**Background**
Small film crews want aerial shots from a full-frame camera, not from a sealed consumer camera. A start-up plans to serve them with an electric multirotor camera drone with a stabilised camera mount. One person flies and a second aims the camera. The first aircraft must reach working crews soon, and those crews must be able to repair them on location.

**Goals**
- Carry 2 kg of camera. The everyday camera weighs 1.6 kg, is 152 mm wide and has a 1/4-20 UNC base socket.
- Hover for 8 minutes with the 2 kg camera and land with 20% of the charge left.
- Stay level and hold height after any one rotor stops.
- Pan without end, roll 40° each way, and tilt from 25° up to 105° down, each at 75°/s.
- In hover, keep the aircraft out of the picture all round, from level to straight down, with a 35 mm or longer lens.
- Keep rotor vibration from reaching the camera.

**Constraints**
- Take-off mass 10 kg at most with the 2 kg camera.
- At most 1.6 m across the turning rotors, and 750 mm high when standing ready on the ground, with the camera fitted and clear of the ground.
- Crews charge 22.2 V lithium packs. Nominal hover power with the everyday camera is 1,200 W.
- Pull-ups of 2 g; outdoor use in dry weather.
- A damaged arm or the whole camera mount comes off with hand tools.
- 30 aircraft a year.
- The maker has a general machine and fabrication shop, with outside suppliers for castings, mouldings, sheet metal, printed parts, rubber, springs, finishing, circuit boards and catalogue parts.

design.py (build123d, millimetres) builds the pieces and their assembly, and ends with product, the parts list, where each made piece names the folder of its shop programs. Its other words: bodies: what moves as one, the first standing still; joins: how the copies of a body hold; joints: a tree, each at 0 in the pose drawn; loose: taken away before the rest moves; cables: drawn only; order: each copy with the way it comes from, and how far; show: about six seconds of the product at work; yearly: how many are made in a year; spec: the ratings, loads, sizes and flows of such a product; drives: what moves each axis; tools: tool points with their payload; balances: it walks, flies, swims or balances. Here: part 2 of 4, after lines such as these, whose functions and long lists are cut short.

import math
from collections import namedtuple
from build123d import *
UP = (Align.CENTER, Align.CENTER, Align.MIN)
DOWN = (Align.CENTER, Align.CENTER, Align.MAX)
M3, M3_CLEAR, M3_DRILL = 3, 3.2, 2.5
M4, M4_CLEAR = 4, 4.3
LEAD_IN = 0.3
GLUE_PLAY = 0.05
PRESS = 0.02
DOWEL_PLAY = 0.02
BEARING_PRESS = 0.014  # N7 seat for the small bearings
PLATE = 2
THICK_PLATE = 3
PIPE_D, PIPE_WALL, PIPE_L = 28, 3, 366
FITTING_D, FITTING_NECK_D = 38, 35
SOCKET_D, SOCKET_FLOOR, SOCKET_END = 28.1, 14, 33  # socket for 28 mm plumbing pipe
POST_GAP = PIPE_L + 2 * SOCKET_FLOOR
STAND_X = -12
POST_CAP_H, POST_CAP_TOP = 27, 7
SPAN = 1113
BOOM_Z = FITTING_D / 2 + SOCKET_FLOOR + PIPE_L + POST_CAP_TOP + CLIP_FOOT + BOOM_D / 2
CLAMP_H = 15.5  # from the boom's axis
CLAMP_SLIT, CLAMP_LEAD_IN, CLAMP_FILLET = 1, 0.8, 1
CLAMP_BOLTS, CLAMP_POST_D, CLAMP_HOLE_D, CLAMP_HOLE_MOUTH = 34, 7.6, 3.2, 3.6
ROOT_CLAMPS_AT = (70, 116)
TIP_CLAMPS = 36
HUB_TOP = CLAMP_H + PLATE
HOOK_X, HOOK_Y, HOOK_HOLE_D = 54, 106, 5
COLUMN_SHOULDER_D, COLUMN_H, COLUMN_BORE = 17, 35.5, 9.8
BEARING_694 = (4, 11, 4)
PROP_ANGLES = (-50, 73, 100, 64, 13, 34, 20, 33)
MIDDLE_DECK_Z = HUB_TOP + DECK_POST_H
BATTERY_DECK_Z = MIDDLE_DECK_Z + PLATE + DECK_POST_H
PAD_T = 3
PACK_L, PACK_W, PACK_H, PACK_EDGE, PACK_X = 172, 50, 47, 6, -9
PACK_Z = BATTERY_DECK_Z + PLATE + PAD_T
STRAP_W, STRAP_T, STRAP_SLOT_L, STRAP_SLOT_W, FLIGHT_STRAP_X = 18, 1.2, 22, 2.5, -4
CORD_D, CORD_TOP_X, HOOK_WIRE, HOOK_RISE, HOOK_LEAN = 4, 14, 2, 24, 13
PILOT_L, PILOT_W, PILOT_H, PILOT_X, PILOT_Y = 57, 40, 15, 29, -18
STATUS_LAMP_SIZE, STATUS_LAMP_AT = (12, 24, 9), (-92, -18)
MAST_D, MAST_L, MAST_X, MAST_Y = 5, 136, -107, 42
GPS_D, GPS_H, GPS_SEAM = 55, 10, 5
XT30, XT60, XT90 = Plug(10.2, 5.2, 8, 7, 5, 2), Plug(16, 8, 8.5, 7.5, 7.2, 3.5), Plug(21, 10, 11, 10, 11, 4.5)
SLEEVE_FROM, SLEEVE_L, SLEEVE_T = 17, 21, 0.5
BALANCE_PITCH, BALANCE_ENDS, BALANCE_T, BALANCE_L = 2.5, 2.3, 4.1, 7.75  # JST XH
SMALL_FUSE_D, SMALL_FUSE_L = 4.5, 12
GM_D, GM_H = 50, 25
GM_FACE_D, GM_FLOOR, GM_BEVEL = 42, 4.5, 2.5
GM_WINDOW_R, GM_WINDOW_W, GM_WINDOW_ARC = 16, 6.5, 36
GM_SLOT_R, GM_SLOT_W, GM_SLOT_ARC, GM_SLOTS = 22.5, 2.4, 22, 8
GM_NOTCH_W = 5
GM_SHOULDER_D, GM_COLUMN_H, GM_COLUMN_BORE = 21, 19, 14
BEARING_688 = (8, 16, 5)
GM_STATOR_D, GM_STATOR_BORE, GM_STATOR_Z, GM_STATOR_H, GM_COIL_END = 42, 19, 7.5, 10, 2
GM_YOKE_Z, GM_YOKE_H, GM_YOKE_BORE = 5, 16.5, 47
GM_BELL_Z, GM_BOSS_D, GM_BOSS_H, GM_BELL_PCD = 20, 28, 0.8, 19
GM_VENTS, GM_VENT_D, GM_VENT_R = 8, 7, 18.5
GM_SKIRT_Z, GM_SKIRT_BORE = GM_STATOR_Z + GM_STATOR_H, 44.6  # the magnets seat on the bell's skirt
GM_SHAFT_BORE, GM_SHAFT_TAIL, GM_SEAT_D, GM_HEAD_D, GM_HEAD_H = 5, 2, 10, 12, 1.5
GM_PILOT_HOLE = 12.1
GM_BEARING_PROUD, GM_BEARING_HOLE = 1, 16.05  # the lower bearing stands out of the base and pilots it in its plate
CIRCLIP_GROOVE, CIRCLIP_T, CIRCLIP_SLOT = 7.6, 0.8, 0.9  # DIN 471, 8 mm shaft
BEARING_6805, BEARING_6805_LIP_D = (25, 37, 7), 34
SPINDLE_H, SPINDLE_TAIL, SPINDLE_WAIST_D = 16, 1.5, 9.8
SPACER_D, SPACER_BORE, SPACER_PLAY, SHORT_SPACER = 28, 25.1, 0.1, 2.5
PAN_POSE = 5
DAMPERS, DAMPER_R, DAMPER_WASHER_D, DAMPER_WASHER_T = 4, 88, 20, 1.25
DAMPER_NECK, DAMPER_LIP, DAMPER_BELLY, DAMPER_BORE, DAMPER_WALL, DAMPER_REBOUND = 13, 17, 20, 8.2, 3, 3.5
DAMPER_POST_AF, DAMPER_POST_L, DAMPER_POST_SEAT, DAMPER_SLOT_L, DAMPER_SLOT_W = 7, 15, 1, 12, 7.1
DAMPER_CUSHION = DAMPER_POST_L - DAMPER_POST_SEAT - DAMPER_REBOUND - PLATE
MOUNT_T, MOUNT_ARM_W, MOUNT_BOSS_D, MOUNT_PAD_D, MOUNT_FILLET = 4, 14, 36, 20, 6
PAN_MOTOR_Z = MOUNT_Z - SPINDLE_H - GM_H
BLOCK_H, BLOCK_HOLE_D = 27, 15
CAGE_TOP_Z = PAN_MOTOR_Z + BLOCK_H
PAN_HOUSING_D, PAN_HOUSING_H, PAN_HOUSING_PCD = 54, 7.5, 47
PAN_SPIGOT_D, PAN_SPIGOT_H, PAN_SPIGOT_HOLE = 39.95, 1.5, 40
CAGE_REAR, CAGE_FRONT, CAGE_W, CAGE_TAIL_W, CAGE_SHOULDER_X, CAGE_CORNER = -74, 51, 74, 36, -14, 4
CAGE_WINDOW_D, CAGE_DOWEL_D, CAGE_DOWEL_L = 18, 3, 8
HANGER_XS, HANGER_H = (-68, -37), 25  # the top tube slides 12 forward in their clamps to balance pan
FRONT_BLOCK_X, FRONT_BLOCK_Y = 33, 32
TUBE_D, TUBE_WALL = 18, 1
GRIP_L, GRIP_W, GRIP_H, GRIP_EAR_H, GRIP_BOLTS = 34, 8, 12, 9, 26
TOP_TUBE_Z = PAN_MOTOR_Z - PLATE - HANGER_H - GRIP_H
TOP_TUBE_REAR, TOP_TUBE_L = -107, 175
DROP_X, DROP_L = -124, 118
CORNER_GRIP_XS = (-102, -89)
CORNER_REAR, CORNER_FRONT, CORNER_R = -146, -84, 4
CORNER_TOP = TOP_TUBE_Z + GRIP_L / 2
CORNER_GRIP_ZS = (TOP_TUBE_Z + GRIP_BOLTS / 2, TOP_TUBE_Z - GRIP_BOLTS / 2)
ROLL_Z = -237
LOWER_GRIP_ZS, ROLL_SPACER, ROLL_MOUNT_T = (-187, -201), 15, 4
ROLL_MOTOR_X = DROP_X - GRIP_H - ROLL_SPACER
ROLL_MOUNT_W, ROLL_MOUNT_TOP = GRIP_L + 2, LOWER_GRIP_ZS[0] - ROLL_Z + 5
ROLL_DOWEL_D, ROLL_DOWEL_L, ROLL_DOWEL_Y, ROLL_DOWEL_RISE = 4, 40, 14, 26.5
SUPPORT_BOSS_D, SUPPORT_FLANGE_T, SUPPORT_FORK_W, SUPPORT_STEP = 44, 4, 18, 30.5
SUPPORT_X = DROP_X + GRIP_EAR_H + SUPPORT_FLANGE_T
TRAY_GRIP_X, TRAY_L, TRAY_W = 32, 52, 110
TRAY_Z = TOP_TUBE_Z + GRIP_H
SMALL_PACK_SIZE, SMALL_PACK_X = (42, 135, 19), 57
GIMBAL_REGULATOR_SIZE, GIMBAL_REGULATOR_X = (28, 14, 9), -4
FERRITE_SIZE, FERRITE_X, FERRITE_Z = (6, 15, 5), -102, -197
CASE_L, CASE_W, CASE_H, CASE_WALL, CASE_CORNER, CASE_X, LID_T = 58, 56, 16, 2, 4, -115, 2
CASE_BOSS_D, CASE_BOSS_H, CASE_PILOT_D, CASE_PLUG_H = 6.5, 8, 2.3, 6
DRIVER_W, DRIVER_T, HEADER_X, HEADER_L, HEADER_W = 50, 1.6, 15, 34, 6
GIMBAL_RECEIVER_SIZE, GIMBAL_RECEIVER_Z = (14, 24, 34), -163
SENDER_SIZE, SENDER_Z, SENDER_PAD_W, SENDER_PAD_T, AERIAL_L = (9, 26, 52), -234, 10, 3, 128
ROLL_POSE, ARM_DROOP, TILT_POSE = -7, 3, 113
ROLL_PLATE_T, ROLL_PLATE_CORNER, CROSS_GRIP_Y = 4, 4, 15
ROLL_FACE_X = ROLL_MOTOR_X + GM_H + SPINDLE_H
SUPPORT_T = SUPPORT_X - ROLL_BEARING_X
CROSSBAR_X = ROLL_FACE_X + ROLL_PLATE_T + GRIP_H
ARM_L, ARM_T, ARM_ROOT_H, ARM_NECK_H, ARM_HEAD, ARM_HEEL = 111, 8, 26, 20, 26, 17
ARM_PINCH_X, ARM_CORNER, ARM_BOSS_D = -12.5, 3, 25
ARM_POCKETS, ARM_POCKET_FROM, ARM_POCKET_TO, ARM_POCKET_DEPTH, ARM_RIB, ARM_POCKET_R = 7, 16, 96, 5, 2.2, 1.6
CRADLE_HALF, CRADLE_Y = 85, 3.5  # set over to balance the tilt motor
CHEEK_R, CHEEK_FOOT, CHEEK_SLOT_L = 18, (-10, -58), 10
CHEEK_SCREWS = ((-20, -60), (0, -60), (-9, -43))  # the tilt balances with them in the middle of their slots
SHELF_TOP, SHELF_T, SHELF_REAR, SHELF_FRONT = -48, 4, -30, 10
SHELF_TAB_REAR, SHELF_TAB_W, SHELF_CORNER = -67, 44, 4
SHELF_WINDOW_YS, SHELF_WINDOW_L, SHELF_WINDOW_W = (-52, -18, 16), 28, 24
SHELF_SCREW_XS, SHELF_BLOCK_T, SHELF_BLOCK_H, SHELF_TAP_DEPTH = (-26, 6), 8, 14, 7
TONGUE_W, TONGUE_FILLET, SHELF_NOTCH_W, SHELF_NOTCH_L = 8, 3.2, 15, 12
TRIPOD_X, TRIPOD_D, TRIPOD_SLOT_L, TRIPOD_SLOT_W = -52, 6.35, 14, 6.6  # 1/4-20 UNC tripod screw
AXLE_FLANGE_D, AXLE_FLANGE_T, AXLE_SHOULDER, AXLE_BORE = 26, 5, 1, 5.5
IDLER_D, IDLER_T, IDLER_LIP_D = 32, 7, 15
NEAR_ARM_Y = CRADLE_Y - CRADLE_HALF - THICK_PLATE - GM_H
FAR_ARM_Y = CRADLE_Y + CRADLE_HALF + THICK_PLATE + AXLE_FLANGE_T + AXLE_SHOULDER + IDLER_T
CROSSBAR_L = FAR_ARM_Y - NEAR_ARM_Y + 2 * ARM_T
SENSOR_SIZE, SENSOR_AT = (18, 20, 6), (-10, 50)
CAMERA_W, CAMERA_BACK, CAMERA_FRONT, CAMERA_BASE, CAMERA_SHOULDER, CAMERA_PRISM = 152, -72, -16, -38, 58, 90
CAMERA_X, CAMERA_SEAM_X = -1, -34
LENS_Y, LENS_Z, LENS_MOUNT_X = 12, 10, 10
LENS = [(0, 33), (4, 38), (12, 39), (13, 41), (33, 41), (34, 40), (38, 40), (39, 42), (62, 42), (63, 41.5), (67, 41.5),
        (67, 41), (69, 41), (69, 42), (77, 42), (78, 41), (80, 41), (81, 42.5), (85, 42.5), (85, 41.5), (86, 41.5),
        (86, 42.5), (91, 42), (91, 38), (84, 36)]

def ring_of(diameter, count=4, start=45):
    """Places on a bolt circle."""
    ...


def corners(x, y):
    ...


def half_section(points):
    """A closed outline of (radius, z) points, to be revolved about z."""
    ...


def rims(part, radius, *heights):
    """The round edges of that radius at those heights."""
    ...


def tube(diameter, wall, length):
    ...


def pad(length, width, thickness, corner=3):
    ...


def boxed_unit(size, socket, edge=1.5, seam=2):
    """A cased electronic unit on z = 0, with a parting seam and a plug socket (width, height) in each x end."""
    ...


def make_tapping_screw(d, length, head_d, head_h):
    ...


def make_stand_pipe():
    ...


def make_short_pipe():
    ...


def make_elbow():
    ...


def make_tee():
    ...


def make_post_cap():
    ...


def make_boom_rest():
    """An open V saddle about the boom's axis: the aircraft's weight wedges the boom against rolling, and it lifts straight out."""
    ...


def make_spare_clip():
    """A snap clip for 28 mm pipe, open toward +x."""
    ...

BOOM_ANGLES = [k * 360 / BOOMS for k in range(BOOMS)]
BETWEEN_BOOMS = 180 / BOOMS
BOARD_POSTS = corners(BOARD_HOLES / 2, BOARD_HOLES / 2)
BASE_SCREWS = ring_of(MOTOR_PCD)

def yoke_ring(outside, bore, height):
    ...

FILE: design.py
def make_gps_puck():
    rim = GPS_D / 2
    with BuildPart() as puck:
        with BuildSketch(Plane.XZ):
            with BuildLine():
                Polyline((0, GPS_H), (0, 0), (rim - 5, 0), (rim, 2.5), (rim, GPS_SEAM - 0.5), (rim - 0.6, GPS_SEAM - 0.5),
                         (rim - 0.6, GPS_SEAM), (rim, GPS_SEAM), (rim, GPS_SEAM + 0.5))
                ThreePointArc((rim, GPS_SEAM + 0.5), (rim / 2, GPS_H - 1.2), (0, GPS_H))
            make_face()
        revolve(axis=Axis.Z)
    return puck.part


def make_flight_pack():
    """Six cells in a shrink sleeve; the leads leave the rounded front end."""
    with BuildPart() as pack:
        with BuildSketch(Plane.XZ) as side:
            Rectangle(PACK_L, PACK_H, align=(Align.CENTER, Align.MIN))
            fillet(side.vertices().group_by(Axis.X)[-1], 2.5 * PACK_EDGE)
            fillet(side.vertices().group_by(Axis.X)[0], PACK_EDGE + 0.5)
        extrude(amount=PACK_W / 2, both=True)
        fillet([e for face in pack.faces().filter_by(Axis.Y) for e in face.edges()], PACK_EDGE - 1)
    return pack.part


def strap_round(width, under, height, corner):
    """A hook-and-loop strap about the x axis, round what stands on z = 0 and the plate under it."""
    with BuildPart() as strap:
        with BuildSketch(Plane.YZ) as loop:
            with Locations((0, -under)):
                Rectangle(width, height + under, align=(Align.CENTER, Align.MIN))
            fillet(loop.vertices().group_by(Axis.Y)[-1], corner)
            bundle = loop.sketch_local
            offset(amount=STRAP_T)
            add(bundle, mode=Mode.SUBTRACT)
        extrude(amount=STRAP_W / 2, both=True)
    return strap.part


def make_flight_strap():
    return strap_round(2 * PACK_W, PLATE + PAD_T, PACK_H, PACK_EDGE - 1)


CORD_TOP_Z = PACK_Z + PACK_H + STRAP_T + CORD_D / 2
HOOK_AIM = Vector(CORD_TOP_X - HOOK_X, HOOK_Y - PACK_W, 0).normalized()


def round_wire(points, diameter, bend):
    with BuildPart() as wire:
        with BuildLine() as path:
            FilletPolyline(*points, radius=bend)
        with BuildSketch(Plane(points[0], z_dir=Vector(points[1]) - Vector(points[0]))):
            Circle(diameter / 2)
        sweep(path=path.line)
    return wire.part


def make_lashing_cord(side):
    """Elastic cord from a near hook across both packs to the opposite far one; side -1 lies over side 1."""
    eye = Vector(HOOK_X, -HOOK_Y, HUB_TOP + HOOK_RISE) + HOOK_AIM * HOOK_LEAN
    top = CORD_TOP_Z
    half = [(side * eye.X, eye.Y, eye.Z), (side * CORD_TOP_X, -PACK_W - CORD_D, top)]
    if side < 0:
        half += [(-0.5 * CORD_TOP_X, -0.5 * (PACK_W + CORD_D), top), (-0.2 * CORD_TOP_X, -0.2 * (PACK_W + CORD_D), top + CORD_D)]
    return round_wire(half + [(-x, -y, z) for x, y, z in reversed(half)], CORD_D, 8)


def make_lashing_hook():
    """Wire hook through a hole in the hub plate, whose top is z = 0; it leans toward +x."""
    under = -PLATE - HOOK_WIRE / 2
    with BuildPart() as hook:
        add(round_wire([(-8, 0, under), (0, 0, under), (0, 0, 6), (HOOK_LEAN - 2, 0, HOOK_RISE - 3)], HOOK_WIRE, 2))
        lean = Vector(CORD_TOP_X - HOOK_X, HOOK_Y - PACK_W - CORD_D, 0).length - HOOK_LEAN
        with Locations(Plane((HOOK_LEAN, 0, HOOK_RISE), z_dir=(lean, 0, CORD_TOP_Z - HUB_TOP - HOOK_RISE))):
            Cylinder(CORD_D / 2 + 2, 10)  # the coil that holds the cord's end
            Cylinder(CORD_D / 2 + 0.05, 6, align=UP, mode=Mode.SUBTRACT)
    return hook.part


def plug_outline(size, shrink=0):
    with BuildSketch() as outline:
        Rectangle(size.width - 2 * shrink, size.thickness - 2 * shrink)
        chamfer(outline.vertices().group_by(Axis.X)[-1], min(2.5, 0.32 * size.thickness) - shrink / 2)  # the key, on the minus side
    return outline.sketch


def make_socket_plug(size):
    """Socket half: leads at z = 0, nose toward +z."""
    with BuildPart() as plug:
        extrude(plug_outline(size), amount=size.body)
        extrude(plug_outline(size, 1), amount=size.body + size.nose)
        with Locations((0, 0, size.body + size.nose)):
            with GridLocations(size.pitch, 0, 2, 1):
                Hole(size.pin / 2, size.nose)
    return plug.part


def make_pin_plug(size):
    """Pin half, in the place that it takes on a socket half: its leads leave toward +z."""
    with BuildPart() as plug:
        with BuildSketch(Plane.XY.offset(size.body)):
            add(plug_outline(size))
        extrude(amount=size.body + size.nose)
        extrude(plug_outline(size, 1), amount=size.body + size.nose, mode=Mode.SUBTRACT)
        with Locations((0, 0, size.body + size.nose)):
            with GridLocations(size.pitch, 0, 2, 1):
                Cylinder(size.pin / 2, size.nose - 1, align=DOWN)
    return plug.part


def make_plug_sleeve(size):
    """Covers a pin half and its solder cups."""
    with BuildPart() as sleeve:
        with BuildSketch(Plane.XY.offset(SLEEVE_FROM)):
            add(plug_outline(size))
            offset(amount=SLEEVE_T)
            add(plug_outline(size), mode=Mode.SUBTRACT)
        extrude(amount=SLEEVE_L)
    return sleeve.part


def make_plugged_pair(size):
    with BuildPart() as pair:
        extrude(plug_outline(size), amount=2 * size.body + size.nose)
        with BuildSketch(Plane.XY.offset(size.body)):  # the seam between the halves
            add(plug_outline(size))
            add(plug_outline(size, 1), mode=Mode.SUBTRACT)
        extrude(amount=0.5, mode=Mode.SUBTRACT)
    return pair.part


def make_small_fuse():
    with BuildPart() as fuse:
        Cylinder(SMALL_FUSE_D / 2, SMALL_FUSE_L, align=DOWN)
        chamfer(fuse.edges().filter_by(GeomType.CIRCLE), 0.6)
    return fuse.part


def make_balance_plug(cells):
    width = cells * BALANCE_PITCH + BALANCE_ENDS
    with BuildPart() as plug:
        Box(width, BALANCE_T, BALANCE_L, align=UP)
        with Locations((0, 0.8)):
            with GridLocations(width - 3, 0, 2, 1):
                Box(1, BALANCE_T + 1.6, BALANCE_L, align=UP)  # keys
    return plug.part


# ---------------------------------------------------------------- gimbal motor

BELL_SCREWS = ring_of(GM_BELL_PCD)


def arc_slot(radius, width, arc):
    with BuildSketch() as slot:
        with BuildLine(mode=Mode.PRIVATE) as path:
            CenterArc((0, 0), radius, -arc / 2, arc)
        SlotArc(path.edges()[0], width)
    return slot.sketch


def gimbal_base_openings():
    """Four windows, the slots in the bevel, and the notch for the leads on +x."""
    with BuildSketch() as openings:
        with PolarLocations(0, 4):
            add(arc_slot(GM_WINDOW_R, GM_WINDOW_W, GM_WINDOW_ARC))
        with PolarLocations(0, GM_SLOTS - 1, 360 / GM_SLOTS, 360 - 360 / GM_SLOTS):
            add(arc_slot(GM_SLOT_R, GM_SLOT_W, GM_SLOT_ARC))
        with Locations((GM_WINDOW_R, 0)):
            Rectangle(GM_D / 4, GM_NOTCH_W, align=(Align.MIN, Align.CENTER))
    return openings.sketch


def make_gimbal_base():
    rim, column, seat, width = GM_D / 2, (GM_STATOR_BORE - GLUE_PLAY) / 2, (BEARING_688[1] - BEARING_PRESS) / 2, BEARING_688[2]
    with BuildPart() as base:
        revolve(half_section([
            (seat, 0), (GM_FACE_D / 2, 0), (rim, GM_BEVEL), (rim, GM_FLOOR), (GM_SHOULDER_D / 2, GM_FLOOR),
            (GM_SHOULDER_D / 2, GM_STATOR_Z), (column, GM_STATOR_Z), (column, GM_COLUMN_H), (seat, GM_COLUMN_H),
            (seat, GM_COLUMN_H - width), (GM_COLUMN_BORE / 2, GM_COLUMN_H - width), (GM_COLUMN_BORE / 2, width - GM_BEARING_PROUD),
            (seat, width - GM_BEARING_PROUD)]), Axis.Z)
        chamfer(rims(base, seat, 0, GM_COLUMN_H) + rims(base, column, GM_COLUMN_H), LEAD_IN)
        extrude(gimbal_base_openings(), amount=GM_FLOOR, dir=(0, 0, 1), mode=Mode.SUBTRACT)
        with Locations(*BASE_SCREWS):
            Cylinder(M3 / 2, GM_FLOOR, align=UP, mode=Mode.SUBTRACT)
    return base.part


def make_gimbal_yoke():
    return yoke_ring(GM_D, GM_YOKE_BORE, GM_YOKE_H)


def make_gimbal_bell():
    rim, spigot, bore = GM_D / 2, (GM_YOKE_BORE - GLUE_PLAY) / 2, GM_SEAT_D / 2
    flange, top = GM_YOKE_Z + GM_YOKE_H, GM_H - GM_BOSS_H
    with BuildPart() as bell:
        revolve(half_section([
            (bore, GM_BELL_Z), (GM_SKIRT_BORE / 2, GM_BELL_Z), (GM_SKIRT_BORE / 2, GM_SKIRT_Z), (spigot, GM_SKIRT_Z), (spigot, flange),
            (rim, flange), (rim, top), (GM_BOSS_D / 2, top), (GM_BOSS_D / 2, GM_H), (bore, GM_H)]), Axis.Z)
        chamfer(rims(bell, rim, top), 1)
        chamfer(rims(bell, spigot, GM_SKIRT_Z) + rims(bell, bore, GM_H), LEAD_IN)
        with Locations((0, 0, GM_H)):
            with PolarLocations(GM_VENT_R, GM_VENTS, 180 / GM_VENTS):
                Hole(GM_VENT_D / 2)
            with Locations(*BELL_SCREWS):
                Hole(M3 / 2)
    return bell.part


GM_GROOVE_Z = -GM_BEARING_PROUD


def make_gimbal_shaft():
    """The tilt motor's, hollow. Its head bears on the bell and pilots the cheek; a circlip holds its tail."""
    journal, seat, top = BEARING_688[0] / 2, (GM_SEAT_D + 2 * PRESS) / 2, GM_H + GM_HEAD_H
    tail, slot = GM_GROOVE_Z - GM_SHAFT_TAIL, GM_GROOVE_Z - CIRCLIP_SLOT
    with BuildPart() as shaft:
        revolve(half_section([
            (GM_SHAFT_BORE / 2, tail), (journal, tail), (journal, slot), (CIRCLIP_GROOVE / 2, slot), (CIRCLIP_GROOVE / 2, GM_GROOVE_Z),
            (journal, GM_GROOVE_Z), (journal, GM_COLUMN_H), (seat, GM_COLUMN_H), (seat, GM_H), (GM_HEAD_D / 2, GM_H), (GM_HEAD_D / 2, top),
            (GM_SHAFT_BORE / 2, top)]), Axis.Z)
        chamfer(rims(shaft, journal, tail) + rims(shaft, seat, GM_COLUMN_H) + rims(shaft, GM_HEAD_D / 2, top), LEAD_IN)
    return shaft.part


def make_gimbal_spindle():
    """Pan and roll. The next link is screwed to the end of its large journal, so the bell on its seat carries no bending."""
    tail, seat, journal, end = BEARING_688[0] / 2, (GM_SEAT_D + 2 * PRESS) / 2, BEARING_6805[0] / 2, GM_H + SPINDLE_H
    with BuildPart() as spindle:
        revolve(half_section([
            (GM_SHAFT_BORE / 2, -SPINDLE_TAIL), (tail, -SPINDLE_TAIL), (tail, BEARING_688[2]), (SPINDLE_WAIST_D / 2, BEARING_688[2] + 1),
            (SPINDLE_WAIST_D / 2, GM_BELL_Z - 1), (seat, GM_BELL_Z - 0.5), (seat, GM_H), (journal, GM_H), (journal, end), (GM_HEAD_D / 2, end),
            (GM_HEAD_D / 2, end + GM_HEAD_H), (GM_SHAFT_BORE / 2, end + GM_HEAD_H)]), Axis.Z)
        chamfer(rims(spindle, tail, -SPINDLE_TAIL) + rims(spindle, journal, end) + rims(spindle, GM_HEAD_D / 2, end + GM_HEAD_H), LEAD_IN)
        with Locations(*[(x, y, end) for x, y in BELL_SCREWS]):
            Hole(M3_CLEAR / 2, SPINDLE_H)
    return spindle.part


def make_bearing_spacer(length):
    """A short one and a long one hold a 6805's inner ring between the bell and the next link."""
    return tube(SPACER_D, (SPACER_D - SPACER_BORE) / 2, length)


# ---------------------------------------------------------------- pan link

HOUSING_SCREWS = ring_of(PAN_HOUSING_PCD)
HANGERS = [(x, side * GRIP_BOLTS / 2) for x in HANGER_XS for side in (1, -1)]
FRONT_BOLTS = [(FRONT_BLOCK_X + x, y) for x, y in corners(GRIP_BOLTS / 2, FRONT_BLOCK_Y)]
CAGE_DOWELS = [(FRONT_BLOCK_X, side * FRONT_BLOCK_Y) for side in (1, -1)]
MOUNT_ENDS = ring_of(2 * DAMPER_R, DAMPERS)
PAN_LEAD_ANGLE = 270


def make_damper():
    """Buttoned into the lower hub plate, whose top is z = 0. The gimbal's weight presses its hollow cushion; the ring below takes the rebound."""
    bore, neck, lip, belly, foot = DAMPER_BORE / 2, DAMPER_NECK / 2, DAMPER_LIP / 2, DAMPER_BELLY / 2, -PLATE - DAMPER_REBOUND
    with BuildPart() as damper:
        with BuildSketch(Plane.XZ):
            with BuildLine():
                Polyline((bore, 1.5), (bore, foot), (neck, foot), (lip, foot + 2), (lip, -PLATE), (neck, -PLATE), (neck, 0), (lip, 0))
                ThreePointArc((lip, 0), (belly, DAMPER_CUSHION / 2), (lip, DAMPER_CUSHION))
                Polyline((lip, DAMPER_CUSHION), (bore, DAMPER_CUSHION), (bore, DAMPER_CUSHION - 1.5))
                ThreePointArc((bore, DAMPER_CUSHION - 1.5), (belly - DAMPER_WALL, DAMPER_CUSHION / 2), (bore, 1.5))
            make_face()
        revolve(axis=Axis.Z)
    return damper.part


def post_slots():
    """They keep the damper posts from turning while the gimbal is screwed on."""
    with BuildSketch() as slots:
        with PolarLocations(DAMPER_R, DAMPERS, 45):
            SlotOverall(DAMPER_SLOT_L, DAMPER_SLOT_W)
    return slots.sketch


def make_mount_plate():
    """A cross from the pan spindle to the four dampers."""
    with BuildPart() as plate:
        with BuildSketch() as outline:
            Circle(MOUNT_BOSS_D / 2)
            with PolarLocations(DAMPER_R / 2, DAMPERS, 45):
                Rectangle(DAMPER_R, MOUNT_ARM_W)
            with Locations(*MOUNT_ENDS):
                Circle(MOUNT_PAD_D / 2)
            fillet([v for v in outline.vertices() if math.hypot(v.X, v.Y) < DAMPER_R], MOUNT_FILLET)
        extrude(amount=MOUNT_T)
        Hole(GM_PILOT_HOLE / 2)
        with Locations(*BELL_SCREWS):
            Hole(M3_CLEAR / 2)
        with Locations(*MOUNT_ENDS):
            Hole(M4_CLEAR / 2)
        with BuildSketch(Plane.XY.offset(MOUNT_T)):
            add(post_slots())
        extrude(amount=-DAMPER_POST_SEAT, mode=Mode.SUBTRACT)
    return plate.part


def make_pan_housing():
    rim, seat, lip = PAN_HOUSING_D / 2, (BEARING_6805[1] - PRESS) / 2, BEARING_6805[2] - PAN_SPIGOT_H
    with BuildPart() as housing:
        revolve(half_section([
            (seat, -PAN_SPIGOT_H), (PAN_SPIGOT_D / 2, -PAN_SPIGOT_H), (PAN_SPIGOT_D / 2, 0), (rim, 0), (rim, PAN_HOUSING_H),
            (BEARING_6805_LIP_D / 2, PAN_HOUSING_H), (BEARING_6805_LIP_D / 2, lip), (seat, lip)]), Axis.Z)
        chamfer(rims(housing, seat, -PAN_SPIGOT_H) + rims(housing, PAN_SPIGOT_D / 2, -PAN_SPIGOT_H) + rims(housing, rim, PAN_HOUSING_H), LEAD_IN)
        with Locations(*HOUSING_SCREWS):
            Hole(M3 / 2)
    return housing.part


def cage_outline():
    half = [(CAGE_FRONT, CAGE_W / 2), (CAGE_SHOULDER_X, CAGE_W / 2), (HANGER_XS[1] - GRIP_W / 2, CAGE_TAIL_W / 2), (CAGE_REAR, CAGE_TAIL_W / 2)]
    with BuildSketch() as outline:
        Polygon(*half, *[(x, -y) for x, y in reversed(half)], align=None)
        fillet(outline.vertices(), CAGE_CORNER)
        with Locations((sum(HANGER_XS) / 2, 0)):
            Circle(CAGE_WINDOW_D / 2, mode=Mode.SUBTRACT)
        with Locations(*HANGERS, *FRONT_BOLTS):
            Circle(M3_CLEAR / 2, mode=Mode.SUBTRACT)
        with Locations(*CAGE_DOWELS):
            Circle((CAGE_DOWEL_D + DOWEL_PLAY) / 2, mode=Mode.SUBTRACT)
    return outline.sketch


def cage_plate(centre_hole, screws):
    with BuildPart() as plate:
        with BuildSketch():
            add(cage_outline())
            Circle(centre_hole / 2, mode=Mode.SUBTRACT)
            with Locations(*screws):
                Circle(M3_CLEAR / 2, mode=Mode.SUBTRACT)
        extrude(amount=PLATE)
    return plate.part


def make_upper_cage_plate():
    return cage_plate(PAN_SPIGOT_HOLE, HOUSING_SCREWS)


def make_lower_cage_plate():
    return cage_plate(GM_BEARING_HOLE, BASE_SCREWS)


def cage_block_outline():
    with BuildSketch() as outline:
        RectangleRounded(GRIP_L, BLOCK_H, 1)
    return outline.sketch


def clamp_outline(ear):
    with BuildSketch() as outline:
        with Locations((0, GRIP_H)):
            RectangleRounded(GRIP_L, GRIP_H + ear, 1, align=(Align.CENTER, Align.MAX))
        if ear < GRIP_H:
            Circle(GRIP_H - 0.5)
            fillet([v for v in outline.vertices() if abs(v.Y + ear) < 1e-3 and abs(v.X) < GRIP_H], 3.5)
    return outline.sketch


def bored_block(outline, bore, slit=True):
    """Lying flat, bored along z. It stands on its +y face; its two bolts run along y."""
    with BuildPart() as block:
        extrude(outline, amount=GRIP_W / 2, both=True)
        Hole(bore / 2)
        chamfer(rims(block, bore / 2, GRIP_W / 2, -GRIP_W / 2), LEAD_IN)
        with GridLocations(GRIP_BOLTS, 0, 2, 1):
            Cylinder(M3_CLEAR / 2, GRIP_L, rotation=(90, 0, 0), mode=Mode.SUBTRACT)
        if slit:
            Box(GRIP_L, CLAMP_SLIT, GRIP_W, align=(Align.MIN, Align.CENTER, Align.CENTER), mode=Mode.SUBTRACT)
    return block.part


def make_cage_block():
    """The front pair carry the dowels that line up both cage plates."""
    with BuildPart() as block:
        add(bored_block(cage_block_outline(), BLOCK_HOLE_D, slit=False))
        Cylinder(CAGE_DOWEL_D / 2, GRIP_L, rotation=(90, 0, 0), mode=Mode.SUBTRACT)
    return block.part


def make_tube_clamp():
    return bored_block(clamp_outline(GRIP_EAR_H), TUBE_D)


def make_corner_clamp():
    return bored_block(clamp_outline(GRIP_H), TUBE_D)


def make_top_tube():
    return tube(TUBE_D, TUBE_WALL, TOP_TUBE_L)


def make_drop_tube():
    return tube(TUBE_D, TUBE_WALL, DROP_L)


# Bolts through the corner plates: x, and height over the top tube's axis
CORNER_BOLTS = [(x + dx, dz) for x, dx in [(x, 0) for x in CORNER_GRIP_XS] + [(DROP_X, s * GRIP_BOLTS / 2) for s in (1, -1)]
                for dz in (GRIP_BOLTS / 2, -GRIP_BOLTS / 2)]
# Bolts through the roll motor's plate: y, and height over the roll axis
ROLL_MOUNT_BOLTS = [(side * GRIP_BOLTS / 2, z - ROLL_Z) for z in LOWER_GRIP_ZS for side in (1, -1)]
ROLL_DOWELS = [(side * ROLL_DOWEL_Y, ROLL_DOWEL_RISE) for side in (1, -1)]
CROSS_BOLTS = corners(CROSS_GRIP_Y, GRIP_BOLTS / 2)
STRAP_YS = (-FRONT_BLOCK_Y, FRONT_BLOCK_Y)  # the straps also shield the pack from the bolt heads above it
TRAY_BOLTS = [(TRAY_GRIP_X, side * GRIP_BOLTS / 2) for side in (1, -1)]


def make_corner_plate():
    with BuildPart() as plate:
        with BuildSketch():
            with Locations((CORNER_REAR, 0)):
                RectangleRounded(CORNER_FRONT - CORNER_REAR, GRIP_L, CORNER_R, align=(Align.MIN, Align.CENTER))
            with Locations(*CORNER_BOLTS):
                Circle(M3_CLEAR / 2, mode=Mode.SUBTRACT)
        extrude(amount=PLATE)
    return plate.part


def make_roll_mount():
    with BuildPart() as plate:
        with BuildSketch() as outline:
            with Locations((0, -GRIP_L / 2)):
                Rectangle(ROLL_MOUNT_W, GRIP_L / 2 + ROLL_MOUNT_TOP, align=(Align.CENTER, Align.MIN))
            fillet(outline.vertices().group_by(Axis.Y)[-1], CORNER_R)
            fillet(outline.vertices().group_by(Axis.Y)[0], GRIP_L / 4)
            Circle(GM_BEARING_HOLE / 2, mode=Mode.SUBTRACT)
            with Locations(*BASE_SCREWS, *ROLL_MOUNT_BOLTS):
                Circle(M3_CLEAR / 2, mode=Mode.SUBTRACT)
            with Locations(*ROLL_DOWELS):
                Circle((ROLL_DOWEL_D + DOWEL_PLAY) / 2, mode=Mode.SUBTRACT)
        extrude(amount=ROLL_MOUNT_T)
        chamfer(rims(plate, GM_BEARING_HOLE / 2, ROLL_MOUNT_T), LEAD_IN)
    return plate.part


def support_outline():
    with BuildSketch() as outline:
        Circle(SUPPORT_BOSS_D / 2)
        Rectangle(ROLL_MOUNT_W, ROLL_MOUNT_TOP, align=(Align.CENTER, Align.MIN))
        with Locations((0, SUPPORT_STEP)):
            RectangleRounded(SUPPORT_FORK_W, ROLL_MOUNT_TOP, 3.2, align=(Align.CENTER, Align.MIN), mode=Mode.SUBTRACT)
        fillet(outline.vertices().group_by(Axis.Y)[-1], 2)
        fillet([v for v in outline.vertices() if 1 < v.Y < SUPPORT_BOSS_D / 2], 6)
    return outline.sketch


def make_roll_support():
    """Carries the roll axis's 6805. Its fork lies on the lower tube clamps; two dowels line it up with the motor's mount. z = 0 is its front."""
    seat = (BEARING_6805[1] - PRESS) / 2
    with BuildPart() as support:
        extrude(support_outline(), amount=SUPPORT_T, dir=(0, 0, 1))
        with Locations((0, SUPPORT_STEP, SUPPORT_FLANGE_T)):
            Box(SUPPORT_BOSS_D, ROLL_MOUNT_TOP, SUPPORT_T, align=(Align.CENTER, Align.MIN, Align.MIN), mode=Mode.SUBTRACT)
        with Locations((0, 0, SUPPORT_T)):
            CounterBoreHole(BEARING_6805_LIP_D / 2, seat, BEARING_6805[2])
        chamfer(rims(support, seat, SUPPORT_T), LEAD_IN)
        with Locations(*ROLL_MOUNT_BOLTS):
            Hole(M3_CLEAR / 2)
        with Locations(*ROLL_DOWELS):
            Hole(ROLL_DOWEL_D / 2)
    return support.part


def make_pack_tray():
    with BuildPart() as tray:
        with BuildSketch():
            with Locations((SMALL_PACK_X + SMALL_PACK_SIZE[0] / 2, 0)):
                RectangleRounded(TRAY_L, TRAY_W, CORNER_R, align=(Align.MAX, Align.CENTER))
            with Locations(*[(SMALL_PACK_X - (SMALL_PACK_SIZE[0] + STRAP_SLOT_W) / 2, y) for y in STRAP_YS]):
                SlotOverall(STRAP_SLOT_L, STRAP_SLOT_W, rotation=90, mode=Mode.SUBTRACT)
            with Locations(*TRAY_BOLTS):
                Circle(M3_CLEAR / 2, mode=Mode.SUBTRACT)
        extrude(amount=PLATE)
    return tray.part


def make_gimbal_pack():
    with BuildPart() as pack:
        Box(*SMALL_PACK_SIZE, align=UP)
        fillet(pack.edges().filter_by(Axis.Y), 3)
        chamfer([e for face in pack.faces().filter_by(Axis.Y) for e in face.edges()], 1)
    return pack.part


def make_pack_strap():
    return strap_round(SMALL_PACK_SIZE[0], PLATE, SMALL_PACK_SIZE[2], 3)


def make_gimbal_regulator():
    return boxed_unit(GIMBAL_REGULATOR_SIZE, (8, 3))


def make_ferrite_ring():
    bore, outside, width = FERRITE_SIZE
    with BuildPart() as ring:
        Cylinder(outside / 2, width)
        Hole(bore / 2)
        fillet(ring.edges().filter_by(GeomType.CIRCLE), 1)
    return ring.part


def make_controller_case():
    """Printed tray; the plug underneath locates it in the drop tube."""
    with BuildPart() as case:
        with BuildSketch():
            RectangleRounded(CASE_L, CASE_W, CASE_CORNER)
        extrude(amount=CASE_H)
        with BuildSketch(Plane.XY.offset(CASE_WALL)):
            RectangleRounded(CASE_L - 2 * CASE_WALL, CASE_W - 2 * CASE_WALL, CASE_CORNER - CASE_WALL)
        extrude(amount=CASE_H, mode=Mode.SUBTRACT)
        with Locations(*BOARD_POSTS):
            Cylinder(CASE_BOSS_D / 2, CASE_BOSS_H, align=UP)
        with Locations(*[(x, y, CASE_BOSS_H) for x, y in BOARD_POSTS]):
            Hole(CASE_PILOT_D / 2)
        plug = TUBE_D / 2 - TUBE_WALL - 0.15
        with Locations((DROP_X - CASE_X, 0)):
            Cylinder(plug, CASE_PLUG_H, align=DOWN)
            Hole(plug - CASE_WALL)
        chamfer(rims(case, plug, -CASE_PLUG_H), 0.6)
    return case.part

def make_controller_lid():
    """Its posts press the board on the case's bosses."""
    with BuildPart() as lid:
        with BuildSketch():
            RectangleRounded(CASE_L, CASE_W, CASE_CORNER)
            with GridLocations(2 * HEADER_X, 0, 2, 1):
                Rectangle(HEADER_W + 1, HEADER_L + 1, mode=Mode.SUBTRACT)
            with GridLocations(6, 0, 3, 1):
                SlotOverall(HEADER_L, 2.5, rotation=90, mode=Mode.SUBTRACT)  # vents over the motor drivers
        extrude(amount=LID_T)
        chamfer(lid.faces().sort_by(Axis.Z)[-1].outer_wire().edges(), 0.6)
        with Locations(*BOARD_POSTS):
            Cylinder(CASE_BOSS_D / 2, CASE_H - CASE_BOSS_H - DRIVER_T, align=DOWN)
            Hole(M3_CLEAR / 2)
    return lid.part


def make_controller_board():
    """Processor, three bridge drivers and two rows of sockets."""
    with BuildPart() as board:
        with BuildSketch():
            RectangleRounded(DRIVER_W, DRIVER_W, 2)
            with Locations(*BOARD_POSTS):
                Circle(M3_CLEAR / 2, mode=Mode.SUBTRACT)
        extrude(amount=DRIVER_T)
        with GridLocations(2 * HEADER_X, 0, 2, 1):
            Box(HEADER_W, HEADER_L, CASE_H + LID_T - CASE_BOSS_H + 3, align=UP)
        with GridLocations(0, 14, 1, 3):
            Box(10, 7, DRIVER_T + 1.5, align=UP)
        Box(12, 12, 1.5, align=DOWN)
    return board.part


def make_gimbal_receiver():
    with BuildPart() as receiver:
        Box(*GIMBAL_RECEIVER_SIZE)
        fillet(receiver.edges().filter_by(Axis.Z), 1.5)
        with Locations((0, 0, GIMBAL_RECEIVER_SIZE[2] / 2)):
            Box(8, 18, 2, mode=Mode.SUBTRACT)
    return receiver.part


def make_sender_pad():
    return pad(SENDER_PAD_W, SENDER_SIZE[2] - 8, SENDER_PAD_T, 2)


def make_video_sender():
    depth, width, height = SENDER_SIZE
    with BuildPart() as sender:
        Box(*SENDER_SIZE)
        with Locations((-depth / 2, 0, 0)):
            with GridLocations(0, 4, 1, 5):
                Box(3, 2, height - 10, mode=Mode.SUBTRACT)  # cooling fins
    return sender.part


def make_video_aerial():
    with BuildPart() as aerial:
        revolve(half_section([(0, 0), (4.5, 0), (4.5, -18), (3.5, -22), (3.5, -26), (3, -27), (2.8, -56), (2.2, -58),
                              (2, 1 - AERIAL_L), (1, -AERIAL_L), (0, -AERIAL_L)]), Axis.Z)
    return aerial.part


# ---------------------------------------------------------------- roll link and cradle


def make_roll_plate():
    with BuildPart() as plate:
        with BuildSketch():
            RectangleRounded(2 * CROSS_GRIP_Y + GRIP_W + 2, GRIP_L + 2, ROLL_PLATE_CORNER)
            Circle(GM_PILOT_HOLE / 2, mode=Mode.SUBTRACT)
            with Locations(*BELL_SCREWS):
                Circle(M3_CLEAR / 2, mode=Mode.SUBTRACT)
            with Locations(*CROSS_BOLTS):
                Circle(M3 / 2, mode=Mode.SUBTRACT)
        extrude(amount=ROLL_PLATE_T)
        chamfer(rims(plate, GM_PILOT_HOLE / 2, 0, ROLL_PLATE_T), LEAD_IN)
    return plate.part


def make_crossbar():
    return tube(TUBE_D, TUBE_WALL, CROSSBAR_L)


ARM_NECK_X = ARM_L - ARM_HEAD / 2


def arm_outline():
    half = [(ARM_L + ARM_HEAD / 2, ARM_HEAD / 2), (ARM_NECK_X, ARM_HEAD / 2), (ARM_NECK_X - 4, ARM_NECK_H / 2),
            (0, ARM_ROOT_H / 2), (-ARM_HEEL, ARM_ROOT_H / 2)]
    with BuildSketch() as outline:
        Polygon(*half, *[(x, -y) for x, y in reversed(half)], align=None)
        fillet([v for v in outline.vertices() if v.X > 1], ARM_CORNER + 1.5)
        fillet(outline.vertices().group_by(Axis.X)[0], 1.5)
    return outline.sketch


def arm_pockets():
    """Triangles between the ribs of a lattice; the first wraps round the crossbar's boss."""
    step = (ARM_POCKET_TO - ARM_POCKET_FROM) / (ARM_POCKETS + 1)
    nodes = []
    for k in range(ARM_POCKETS + 2):
        x = ARM_POCKET_FROM + k * step
        half = (ARM_ROOT_H + (ARM_NECK_H - ARM_ROOT_H) * x / (ARM_NECK_X - 4) - ARM_RIB) / 2
        nodes.append((x, half if k % 2 == 0 else -half))
    with BuildSketch() as pockets:
        for k in range(ARM_POCKETS):
            with BuildSketch() as pocket:
                Polygon(*nodes[k:k + 3][::1 if k % 2 == 0 else -1], align=None)
                offset(amount=-ARM_RIB / 2, kind=Kind.INTERSECTION)
                fillet(pocket.vertices(), ARM_POCKET_R)
        with BuildSketch() as pocket:
            Polygon((0, (ARM_ROOT_H - ARM_RIB) / 2), (0, (ARM_RIB - ARM_ROOT_H) / 2), nodes[1], nodes[0], align=None)
            offset(amount=-ARM_RIB / 2, kind=Kind.INTERSECTION)
            Circle(ARM_BOSS_D / 2, mode=Mode.SUBTRACT)
            fillet(pocket.vertices(), ARM_POCKET_R)
    return pockets.sketch


def make_side_arm():
    """Pinched on the crossbar at x = 0; the tilt axis passes through its head. The pockets face +z."""
    with BuildPart() as arm:
        extrude(arm_outline(), amount=ARM_T, dir=(0, 0, 1))
        Hole(TUBE_D / 2)
        chamfer(rims(arm, TUBE_D / 2, 0, ARM_T), LEAD_IN)
        with Locations((ARM_L, 0)):
            Hole(GM_BEARING_HOLE / 2)
            with Locations(*BASE_SCREWS):
                Hole(M3_CLEAR / 2)
        with BuildSketch(Plane.XY.offset(ARM_T)):
            add(arm_pockets())
        extrude(amount=-ARM_POCKET_DEPTH, mode=Mode.SUBTRACT)
        Box(ARM_HEEL, CLAMP_SLIT, ARM_T, align=(Align.MAX, Align.CENTER, Align.MIN), mode=Mode.SUBTRACT)
        with Locations(Plane((ARM_PINCH_X, 0, ARM_T / 2), z_dir=(0, 1, 0))):
            Cylinder(M3_CLEAR / 2, ARM_ROOT_H, align=UP, mode=Mode.SUBTRACT)
            Cylinder(M3 / 2, ARM_ROOT_H, align=DOWN, mode=Mode.SUBTRACT)
    return arm.part


def make_idler_housing():
    """z = 0 lies on the side arm."""
    seat, floor = (BEARING_688[1] - BEARING_PRESS) / 2, IDLER_T - BEARING_688[2]
    with BuildPart() as housing:
        revolve(half_section([(IDLER_LIP_D / 2, 0), (IDLER_D / 2, 0), (IDLER_D / 2, IDLER_T), (seat, IDLER_T), (seat, floor),
                              (IDLER_LIP_D / 2, floor)]), Axis.Z)
        chamfer(rims(housing, seat, IDLER_T) + rims(housing, IDLER_D / 2, IDLER_T), LEAD_IN)
        with Locations(*BASE_SCREWS):
            Hole(M3 / 2)
    return housing.part


AXLE_JOURNAL_Z = AXLE_FLANGE_T + AXLE_SHOULDER
AXLE_GROOVE_Z = AXLE_JOURNAL_Z + BEARING_688[2]


def make_idler_axle():
    """z = 0 lies on the cheek. The sensor and video leads pass through it."""
    journal, bore, end = BEARING_688[0] / 2, AXLE_BORE / 2, AXLE_GROOVE_Z + GM_SHAFT_TAIL
    with BuildPart() as axle:
        revolve(half_section([
            (bore, -GM_HEAD_H), (GM_HEAD_D / 2, -GM_HEAD_H), (GM_HEAD_D / 2, 0), (AXLE_FLANGE_D / 2, 0), (AXLE_FLANGE_D / 2, AXLE_FLANGE_T),
            (GM_SEAT_D / 2, AXLE_FLANGE_T), (GM_SEAT_D / 2, AXLE_JOURNAL_Z), (journal, AXLE_JOURNAL_Z), (journal, AXLE_GROOVE_Z),
            (CIRCLIP_GROOVE / 2, AXLE_GROOVE_Z), (CIRCLIP_GROOVE / 2, AXLE_GROOVE_Z + CIRCLIP_SLOT), (journal, AXLE_GROOVE_Z + CIRCLIP_SLOT),
            (journal, end), (bore, end)]), Axis.Z)
        chamfer(rims(axle, journal, end) + rims(axle, GM_HEAD_D / 2, -GM_HEAD_H), LEAD_IN)
        with Locations(*BELL_SCREWS):
            Hole(M3 / 2)
    return axle.part


def make_cheek():
    """The shelf slides in its three slots to balance the camera."""
    with BuildPart() as cheek:
        with BuildSketch():
            SlotCenterPoint((CHEEK_FOOT[0] / 2, CHEEK_FOOT[1] / 2), CHEEK_FOOT, 2 * CHEEK_R)
            Circle(GM_PILOT_HOLE / 2, mode=Mode.SUBTRACT)
            with Locations(*BELL_SCREWS):
                Circle(M3_CLEAR / 2, mode=Mode.SUBTRACT)
            with Locations(*CHEEK_SCREWS):
                SlotCenterToCenter(CHEEK_SLOT_L, M3_CLEAR, rotation=90, mode=Mode.SUBTRACT)
        extrude(amount=THICK_PLATE)
    return cheek.part


SHELF_UNDER = SHELF_TOP - SHELF_T
TONGUE_X, TONGUE_Z = CHEEK_SCREWS[2]
SHELF_SCREWS = [(x, side * (CRADLE_HALF - SHELF_BLOCK_T / 2)) for side in (1, -1) for x in SHELF_SCREW_XS]


def make_shelf_block():
    """Its tongue rises through a notch in the shelf to the upper balance screw."""
    with BuildPart() as block:
        with BuildSketch() as outline:
            with Locations((SHELF_REAR, SHELF_UNDER)):
                Rectangle(SHELF_FRONT - SHELF_REAR, SHELF_BLOCK_H, align=(Align.MIN, Align.MAX))
            fillet(outline.vertices().group_by(Axis.Y)[0], 6)
            with Locations((TONGUE_X, (SHELF_UNDER + TONGUE_Z) / 2)):
                SlotCenterToCenter(TONGUE_Z - SHELF_UNDER, TONGUE_W, rotation=90)
            fillet([v for v in outline.vertices() if abs(v.Y - SHELF_UNDER) < 1e-3 and abs(v.X - TONGUE_X) < TONGUE_W], TONGUE_FILLET)
            with Locations(*CHEEK_SCREWS):
                Circle(M3 / 2, mode=Mode.SUBTRACT)
        extrude(amount=SHELF_BLOCK_T / 2, both=True)
        with Locations(*[Plane((x, SHELF_UNDER, 0), z_dir=(0, 1, 0)) for x in SHELF_SCREW_XS]):
            Hole(M3 / 2, SHELF_TAP_DEPTH)
            Hole(M3_DRILL / 2, SHELF_TAP_DEPTH + 2)
    return block.part


def make_shelf():
    with BuildPart() as shelf:
        with BuildSketch() as outline:
            with Locations((SHELF_REAR, 0)):
                Rectangle(SHELF_FRONT - SHELF_REAR, 2 * CRADLE_HALF, align=(Align.MIN, Align.CENTER))
            with Locations((SHELF_TAB_REAR, LENS_Y)):
                Rectangle(SHELF_REAR - SHELF_TAB_REAR, SHELF_TAB_W, align=(Align.MIN, Align.CENTER))
            fillet(outline.vertices(), SHELF_CORNER)
            with Locations((TONGUE_X, CRADLE_HALF), (TONGUE_X, -CRADLE_HALF)):
                RectangleRounded(SHELF_NOTCH_W, 2 * SHELF_NOTCH_L, SHELF_CORNER, mode=Mode.SUBTRACT)
            with Locations(*[((SHELF_REAR + SHELF_FRONT) / 2, y) for y in SHELF_WINDOW_YS]):
                RectangleRounded(SHELF_WINDOW_W, SHELF_WINDOW_L, SHELF_CORNER, mode=Mode.SUBTRACT)
            with Locations((CAMERA_X + TRIPOD_X, LENS_Y)):
                SlotCenterToCenter(TRIPOD_SLOT_L, TRIPOD_SLOT_W, mode=Mode.SUBTRACT)
            with Locations(*SHELF_SCREWS):
                Circle(M3_CLEAR / 2, mode=Mode.SUBTRACT)
        extrude(amount=SHELF_T)
    return shelf.part


def make_tripod_screw():
    """1/4-20 camera screw with a knurled collar and a small knob."""
    with BuildPart() as screw:
        revolve(half_section([(0, -9), (TRIPOD_D / 2 - 0.6, -9), (TRIPOD_D / 2, -8.4), (TRIPOD_D / 2, 0), (9, 0), (9, 4.5), (8.5, 5),
                              (2.5, 5), (2.5, 8), (5, 8), (5, 13), (0, 13)]), Axis.Z)
        with PolarLocations(9.2, 16):
            Cylinder(0.8, 5, align=UP, mode=Mode.SUBTRACT)
    return screw.part


def make_sensor():
    return boxed_unit(SENSOR_SIZE, (6, 2))


def make_camera_body():
    """Full-frame reflex camera; its grip is on -y."""
    half, depth = CAMERA_W / 2, CAMERA_FRONT - CAMERA_BACK
    with BuildPart() as body:
        with BuildSketch(Plane.YZ.offset(CAMERA_BACK)) as front:
            Polygon((-half, CAMERA_BASE), (half, CAMERA_BASE), (half, CAMERA_SHOULDER - 8), (LENS_Y, CAMERA_SHOULDER + 8),
                    (-half, CAMERA_SHOULDER - 3), align=None)
            fillet(front.vertices(), 12)
        extrude(amount=depth)
        fillet([e for face in body.faces().filter_by(Axis.X) for e in face.edges()], 9)
        with BuildSketch(Plane.YZ.offset(CAMERA_SEAM_X)):  # seam between the front and rear shells
            add(front.sketch_local)
            add(offset(front.sketch_local, amount=-0.6, mode=Mode.PRIVATE), mode=Mode.SUBTRACT)
        extrude(amount=0.8, mode=Mode.SUBTRACT)
        with BuildSketch(Plane.XY.offset(CAMERA_BASE + 1)):  # grip
            with Locations((CAMERA_FRONT - 4, 20 - half)):
                SlotOverall(56, 38)
        grip = extrude(amount=CAMERA_SHOULDER - CAMERA_BASE - 10, mode=Mode.PRIVATE)
        add(grip.fillet(12, grip.faces().sort_by(Axis.Z)[-1].edges()))
        for z, x0, x1, width in ((CAMERA_SHOULDER - 10, -66, -2, 76), (CAMERA_SHOULDER + 10, -68, 2, 68),
                                 (CAMERA_PRISM - 9, -68, -4, 52), (CAMERA_PRISM, -64, -24, 32)):  # prism housing
            with BuildSketch(Plane.XY.offset(z)):
                with Locations(((x0 + x1) / 2, LENS_Y)):
                    RectangleRounded(x1 - x0, width, 10)
        loft()
        with BuildSketch(Plane.YZ.offset(CAMERA_FRONT - 10)):  # mirror box
            with Locations((LENS_Y, LENS_Z + 4)):
                RectangleRounded(78, 88, 30)
        extrude(amount=LENS_MOUNT_X - CAMERA_FRONT + 10, taper=5)
        with Locations((-52, LENS_Y, CAMERA_PRISM)):  # flash shoe
            Box(22, 20, 8)
        with BuildSketch(Plane.XZ.offset(-LENS_Y)):  # eyecup
            with Locations((CAMERA_BACK, CAMERA_SHOULDER)):
                Polygon((6, -6), (6, 16), (3, 16), (-4, 6), (-4, -6), align=None)
        extrude(amount=18, both=True)
        with Locations((CAMERA_BACK - 4, LENS_Y, CAMERA_SHOULDER)):
            Box(4, 20, 9, mode=Mode.SUBTRACT)
        with Locations((-46, half - 18, CAMERA_SHOULDER - 8)):  # mode dial
            Cylinder(11, 15, align=UP)
        with Locations((-6, 20 - half, CAMERA_SHOULDER - 12)):  # shutter button
            Cylinder(5, 5, align=UP)
        with Locations(Pos(-50, 31 - half, CAMERA_SHOULDER + 1) * Rot(7, 0, 0)):  # top display and its row of buttons
            Box(20, 28, 2, mode=Mode.SUBTRACT)
            with Locations((20, 0)):
                with GridLocations(0, 9, 1, 3):
                    Cylinder(2.5, 3)
        with Locations(Plane.YZ.offset(CAMERA_BACK) * Pos(half - 16, 2)):  # buttons beside the screen
            with GridLocations(0, 11, 1, 5):
                Cylinder(3, 2.4)
        with Locations((CAMERA_BACK, LENS_Y + 6, 2)):  # screen
            Box(1.6, 68, 50, mode=Mode.SUBTRACT)
        with Locations((CAMERA_BACK, -42, -2)):  # thumb wheel
            Cylinder(14, 4, rotation=(0, 90, 0))
        with BuildSketch(Plane.XZ.offset(half)):  # seam of the card door
            with Locations((-50, 6)):
                RectangleRounded(24, 56, 3)
                RectangleRounded(22, 54, 2, mode=Mode.SUBTRACT)
        extrude(amount=-0.8, mode=Mode.SUBTRACT)
        with Locations((-46, -half, CAMERA_SHOULDER - 15)):  # strap lug
            Box(16, 4, 6)
            Box(11, 6, 2.5, mode=Mode.SUBTRACT)
        with Locations((CAMERA_BACK - 8, half - 8, 23)):
            Box(34, 2.5, 13, rotation=(0, -33, 0))
        with Locations((-36, half, 0)):  # angled video plug
            Box(16, 11, 11)
        with Locations((TRIPOD_X, LENS_Y, CAMERA_BASE)):  # 1/4-20 UNC tripod socket
            Cylinder(TRIPOD_D / 2, 7, align=UP, mode=Mode.SUBTRACT)
    return body.part


def make_lens():
    with BuildPart() as lens:
        revolve(half_section([(0, 0), *[(r, z) for z, r in LENS], (0, LENS[-1][0])]), Axis.Z)
        for (start, radius), (end, _) in (LENS[3:5], LENS[7:9]):  # ribbed zoom and focus rings
            with Locations((0, 0, start + 1.5)):
                with PolarLocations(radius, 48):
                    Box(1.2, 1.8, end - start - 3, align=UP, mode=Mode.SUBTRACT)
    return lens.part


def make_front_glass():
    radius = LENS[-1][1] - 2
    with BuildPart() as glass:
        with BuildSketch(Plane.XZ):
            with BuildLine():
                Polyline((0, 5), (0, 0), (radius, 0), (radius, 1))
                ThreePointArc((radius, 1), (radius / 2, 4), (0, 5))
            make_face()
        revolve(axis=Axis.Z)
    return glass.part


# ---------------------------------------------------------------- places

X, Y, Z = Vector(1, 0, 0), Vector(0, 1, 0), Vector(0, 0, 1)
FLIP = Rot(180, 0, 0)


def facing(at, z_dir, x_dir=None):
    """A place whose z axis points this way."""
    return Plane(at, x_dir=x_dir, z_dir=z_dir).location


def gripping(at, along, side):
    """The place of a clamp round a tube, with its foot on this side."""
    return facing(at, along, side.cross(along))


def on(frame, points, z=0, turn=Location()):
    return [frame * Pos(x, y, z) * turn for x, y in points]


def each(frames, points, z=0, turn=Location()):
    return [place for frame in frames for place in on(frame, points, z, turn)]


STAND = Pos(STAND_X, 0, FITTING_D / 2)
POSTS = [STAND * Pos(side * POST_GAP / 2, 0, 0) for side in (1, -1)]
POST_TOP = SOCKET_FLOOR + PIPE_L + POST_CAP_TOP
AIR = Pos(0, 0, BOOM_Z)
ARMS = [AIR * Rot(0, 0, angle) for angle in BOOM_ANGLES]
TIPS = [arm * Pos(SPAN / 2, 0, 0) for arm in ARMS]
MOTORS = [tip * Pos(0, 0, HUB_TOP) for tip in TIPS]
ROTORS = [motor * Rot(0, 0, pose - angle) for motor, pose, angle in zip(MOTORS, PROP_ANGLES, BOOM_ANGLES)]
ROOT_GRIPS = [(radius, 0) for radius in ROOT_CLAMPS_AT]
ROOT_BOLTS = [(radius, side * CLAMP_BOLTS / 2) for radius in ROOT_CLAMPS_AT for side in (1, -1)]
TIP_GRIPS = [(side * TIP_CLAMPS / 2, 0) for side in (1, -1)]
ROTOR_BEARING_ZS = (0, COLUMN_H - BEARING_694[2])
# Gimbal motor and height of each 688: only the tilt motor has an upper one
GIMBAL_BEARINGS = [(k, -GM_BEARING_PROUD) for k in range(3)] + [(2, GM_COLUMN_H - BEARING_688[2])]
MIDDLE_DECK = AIR * Pos(0, 0, MIDDLE_DECK_Z + PLATE)
BATTERY_DECK = AIR * Pos(0, 0, BATTERY_DECK_Z + PLATE)
PILOT = MIDDLE_DECK * Pos(PILOT_X, PILOT_Y, PAD_T)
MAST_FOOT = BATTERY_DECK * Pos(MAST_X, MAST_Y, 0)
PACKS = [AIR * Pos(PACK_X, side * PACK_W / 2, PACK_Z) for side in (-1, 1)]
HOOKS = [AIR * facing((sx * HOOK_X, -sy * HOOK_Y, HUB_TOP), Z, (sx * HOOK_AIM.X, sy * HOOK_AIM.Y, 0))
         for sx, sy in ((1, 1), (-1, -1), (-1, 1), (1, -1))]

PAN = AIR * Rot(0, 0, PAN_POSE)
ROLL = PAN * Pos(0, 0, ROLL_Z) * Rot(ROLL_POSE, 0, 0)
SIDE = ROLL * Pos(CROSSBAR_X, 0, 0) * Rot(0, ARM_DROOP, 0)
CRADLE = SIDE * Pos(ARM_L, CRADLE_Y, 0) * Rot(0, TILT_POSE - ARM_DROOP, 0)
GIMBAL_BASES = [PAN * Pos(0, 0, PAN_MOTOR_Z) * Rot(0, 0, PAN_LEAD_ANGLE), PAN * facing((ROLL_MOTOR_X, 0, ROLL_Z), X, Y),
                SIDE * facing((ARM_L, NEAR_ARM_Y, 0), Y, -X)]
GIMBAL_BELLS = [AIR * Pos(0, 0, PAN_MOTOR_Z) * Rot(0, 0, BETWEEN_BOOMS - 45), ROLL * facing((ROLL_MOTOR_X, 0, 0), X, Y),
                CRADLE * facing((0, NEAR_ARM_Y - CRADLE_Y, 0), Y, X)]
# Each damper's post and washer also catch the gimbal if the rubber tears. Four screws from below free the gimbal
DAMPER_SEATS = [AIR * Rot(0, 0, BETWEEN_BOOMS + k * 360 / DAMPERS) * Pos(DAMPER_R, 0, 0) for k in range(DAMPERS)]
DAMPER_TOP = DAMPER_CUSHION - CLAMP_H
PAN_JOURNAL, ROLL_JOURNAL = (bell * Pos(0, 0, GM_H) for bell in GIMBAL_BELLS[:2])
MOUNT = PAN_JOURNAL * Pos(0, 0, SPINDLE_H)
PAN_HOUSING = PAN * Pos(0, 0, CAGE_TOP_Z + PLATE)
BLOCK_Z = PAN_MOTOR_Z + BLOCK_H / 2
BLOCKS = [PAN * gripping((x, 0, BLOCK_Z), X, Z) for x in HANGER_XS] + [
    PAN * gripping((FRONT_BLOCK_X, side * FRONT_BLOCK_Y, BLOCK_Z), Y, Z) for side in (1, -1)]
CORNER_GRIPS = [((x, 0, TOP_TUBE_Z), X) for x in CORNER_GRIP_XS] + [((DROP_X, 0, z), Z) for z in CORNER_GRIP_ZS]
# Tube clamps: frame, place, the tube's direction, the foot's side
TUBE_GRIPS = ([(PAN, (x, 0, TOP_TUBE_Z), X, Z) for x in (*HANGER_XS, TRAY_GRIP_X)] + [(PAN, (DROP_X, 0, z), Z, -X) for z in LOWER_GRIP_ZS]
              + [(ROLL, (CROSSBAR_X, side * CROSS_GRIP_Y, 0), Y, -X) for side in (1, -1)])
CORNER_FACE = PAN * facing((0, -GRIP_H, TOP_TUBE_Z), -Y, X)
ROLL_MOUNT = PAN * facing((ROLL_MOTOR_X - ROLL_MOUNT_T, 0, ROLL_Z), X, Y)
ROLL_SUPPORT = PAN * facing((SUPPORT_X, 0, ROLL_Z), -X, -Y)
ROLL_PLATE = ROLL * facing((ROLL_FACE_X, 0, 0), X, Y)
SMALL_PACK = PAN * Pos(SMALL_PACK_X, 0, TRAY_Z + PLATE)
CASE = PAN * Pos(CASE_X, 0, CORNER_TOP)
SENDER_X = ROLL_MOTOR_X - ROLL_MOUNT_T - SENDER_PAD_T - SENDER_SIZE[0] / 2
GIMBAL_RECEIVER_X = DROP_X + TUBE_D / 2 + GIMBAL_RECEIVER_SIZE[0] / 2
SIDE_ARMS = [SIDE * facing((0, NEAR_ARM_Y, 0), -Y, X), SIDE * facing((0, FAR_ARM_Y, 0), Y, X)]
CHEEKS = [CRADLE * facing((0, -CRADLE_HALF, 0), -Y, X), CRADLE * facing((0, CRADLE_HALF + THICK_PLATE, 0), -Y, X)]
AXLE = CRADLE * facing((0, CRADLE_HALF + THICK_PLATE, 0), Y, X)
IDLER = SIDE * facing((ARM_L, FAR_ARM_Y, 0), -Y, X)
CAMERA_SEAT = CRADLE * Pos(CAMERA_X, 0, SHELF_TOP - CAMERA_BASE)
LENS_MOUNT = CAMERA_SEAT * facing((LENS_MOUNT_X, LENS_Y, LENS_Z), X, Y)

FREE_PLUG = AIR * facing((168, -25, 105), (1, 0, -5), (5, 0, 1))
NOSE_PLUG = AIR * facing((140, -36, 80), (-7, 0, -4), (4, 0, -7))
FLANK_X, FLANK_Y = 58, 76  # the far pack's plug hangs free beside the decks, where two hands can part it
FLANK_PLUG = AIR * facing((FLANK_X, FLANK_Y, 106), -Z, -X)
TAIL_PLUG = AIR * facing((-116, -8, 64), (-1, -3, 3), (-3, 1, 0))
GIMBAL_PLUG = PAN * facing((93, -36, -123), (1, 0, -6), (-6, 0, -1))
SERVICE_PLUG = PAN * facing((77, -80, -154), (-1, 0, -10), (-10, 0, 1))
BALANCE_PLUGS = [AIR * facing((112, -33, 155), X, Z), PAN * facing((91, -45, -87), (3, 0, -1), (1, 0, 3))]
GIMBAL_FUSE = GIMBAL_PLUG * Pos(-XT60.pitch / 2, 0, -3)
LAMP_LEAD_Z = MIDDLE_DECK_Z + PLATE + STATUS_LAMP_SIZE[2] / 2 + 1

if __name__ == "__main__":
    pipe, short_pipe, elbow, tee, post_cap = make_stand_pipe(), make_short_pipe(), make_elbow(), make_tee(), make_post_cap()
    rest, spare_clip, rest_screw = make_boom_rest(), make_spare_clip(), make_tapping_screw(3.5, 16, 6.6, 2.9)
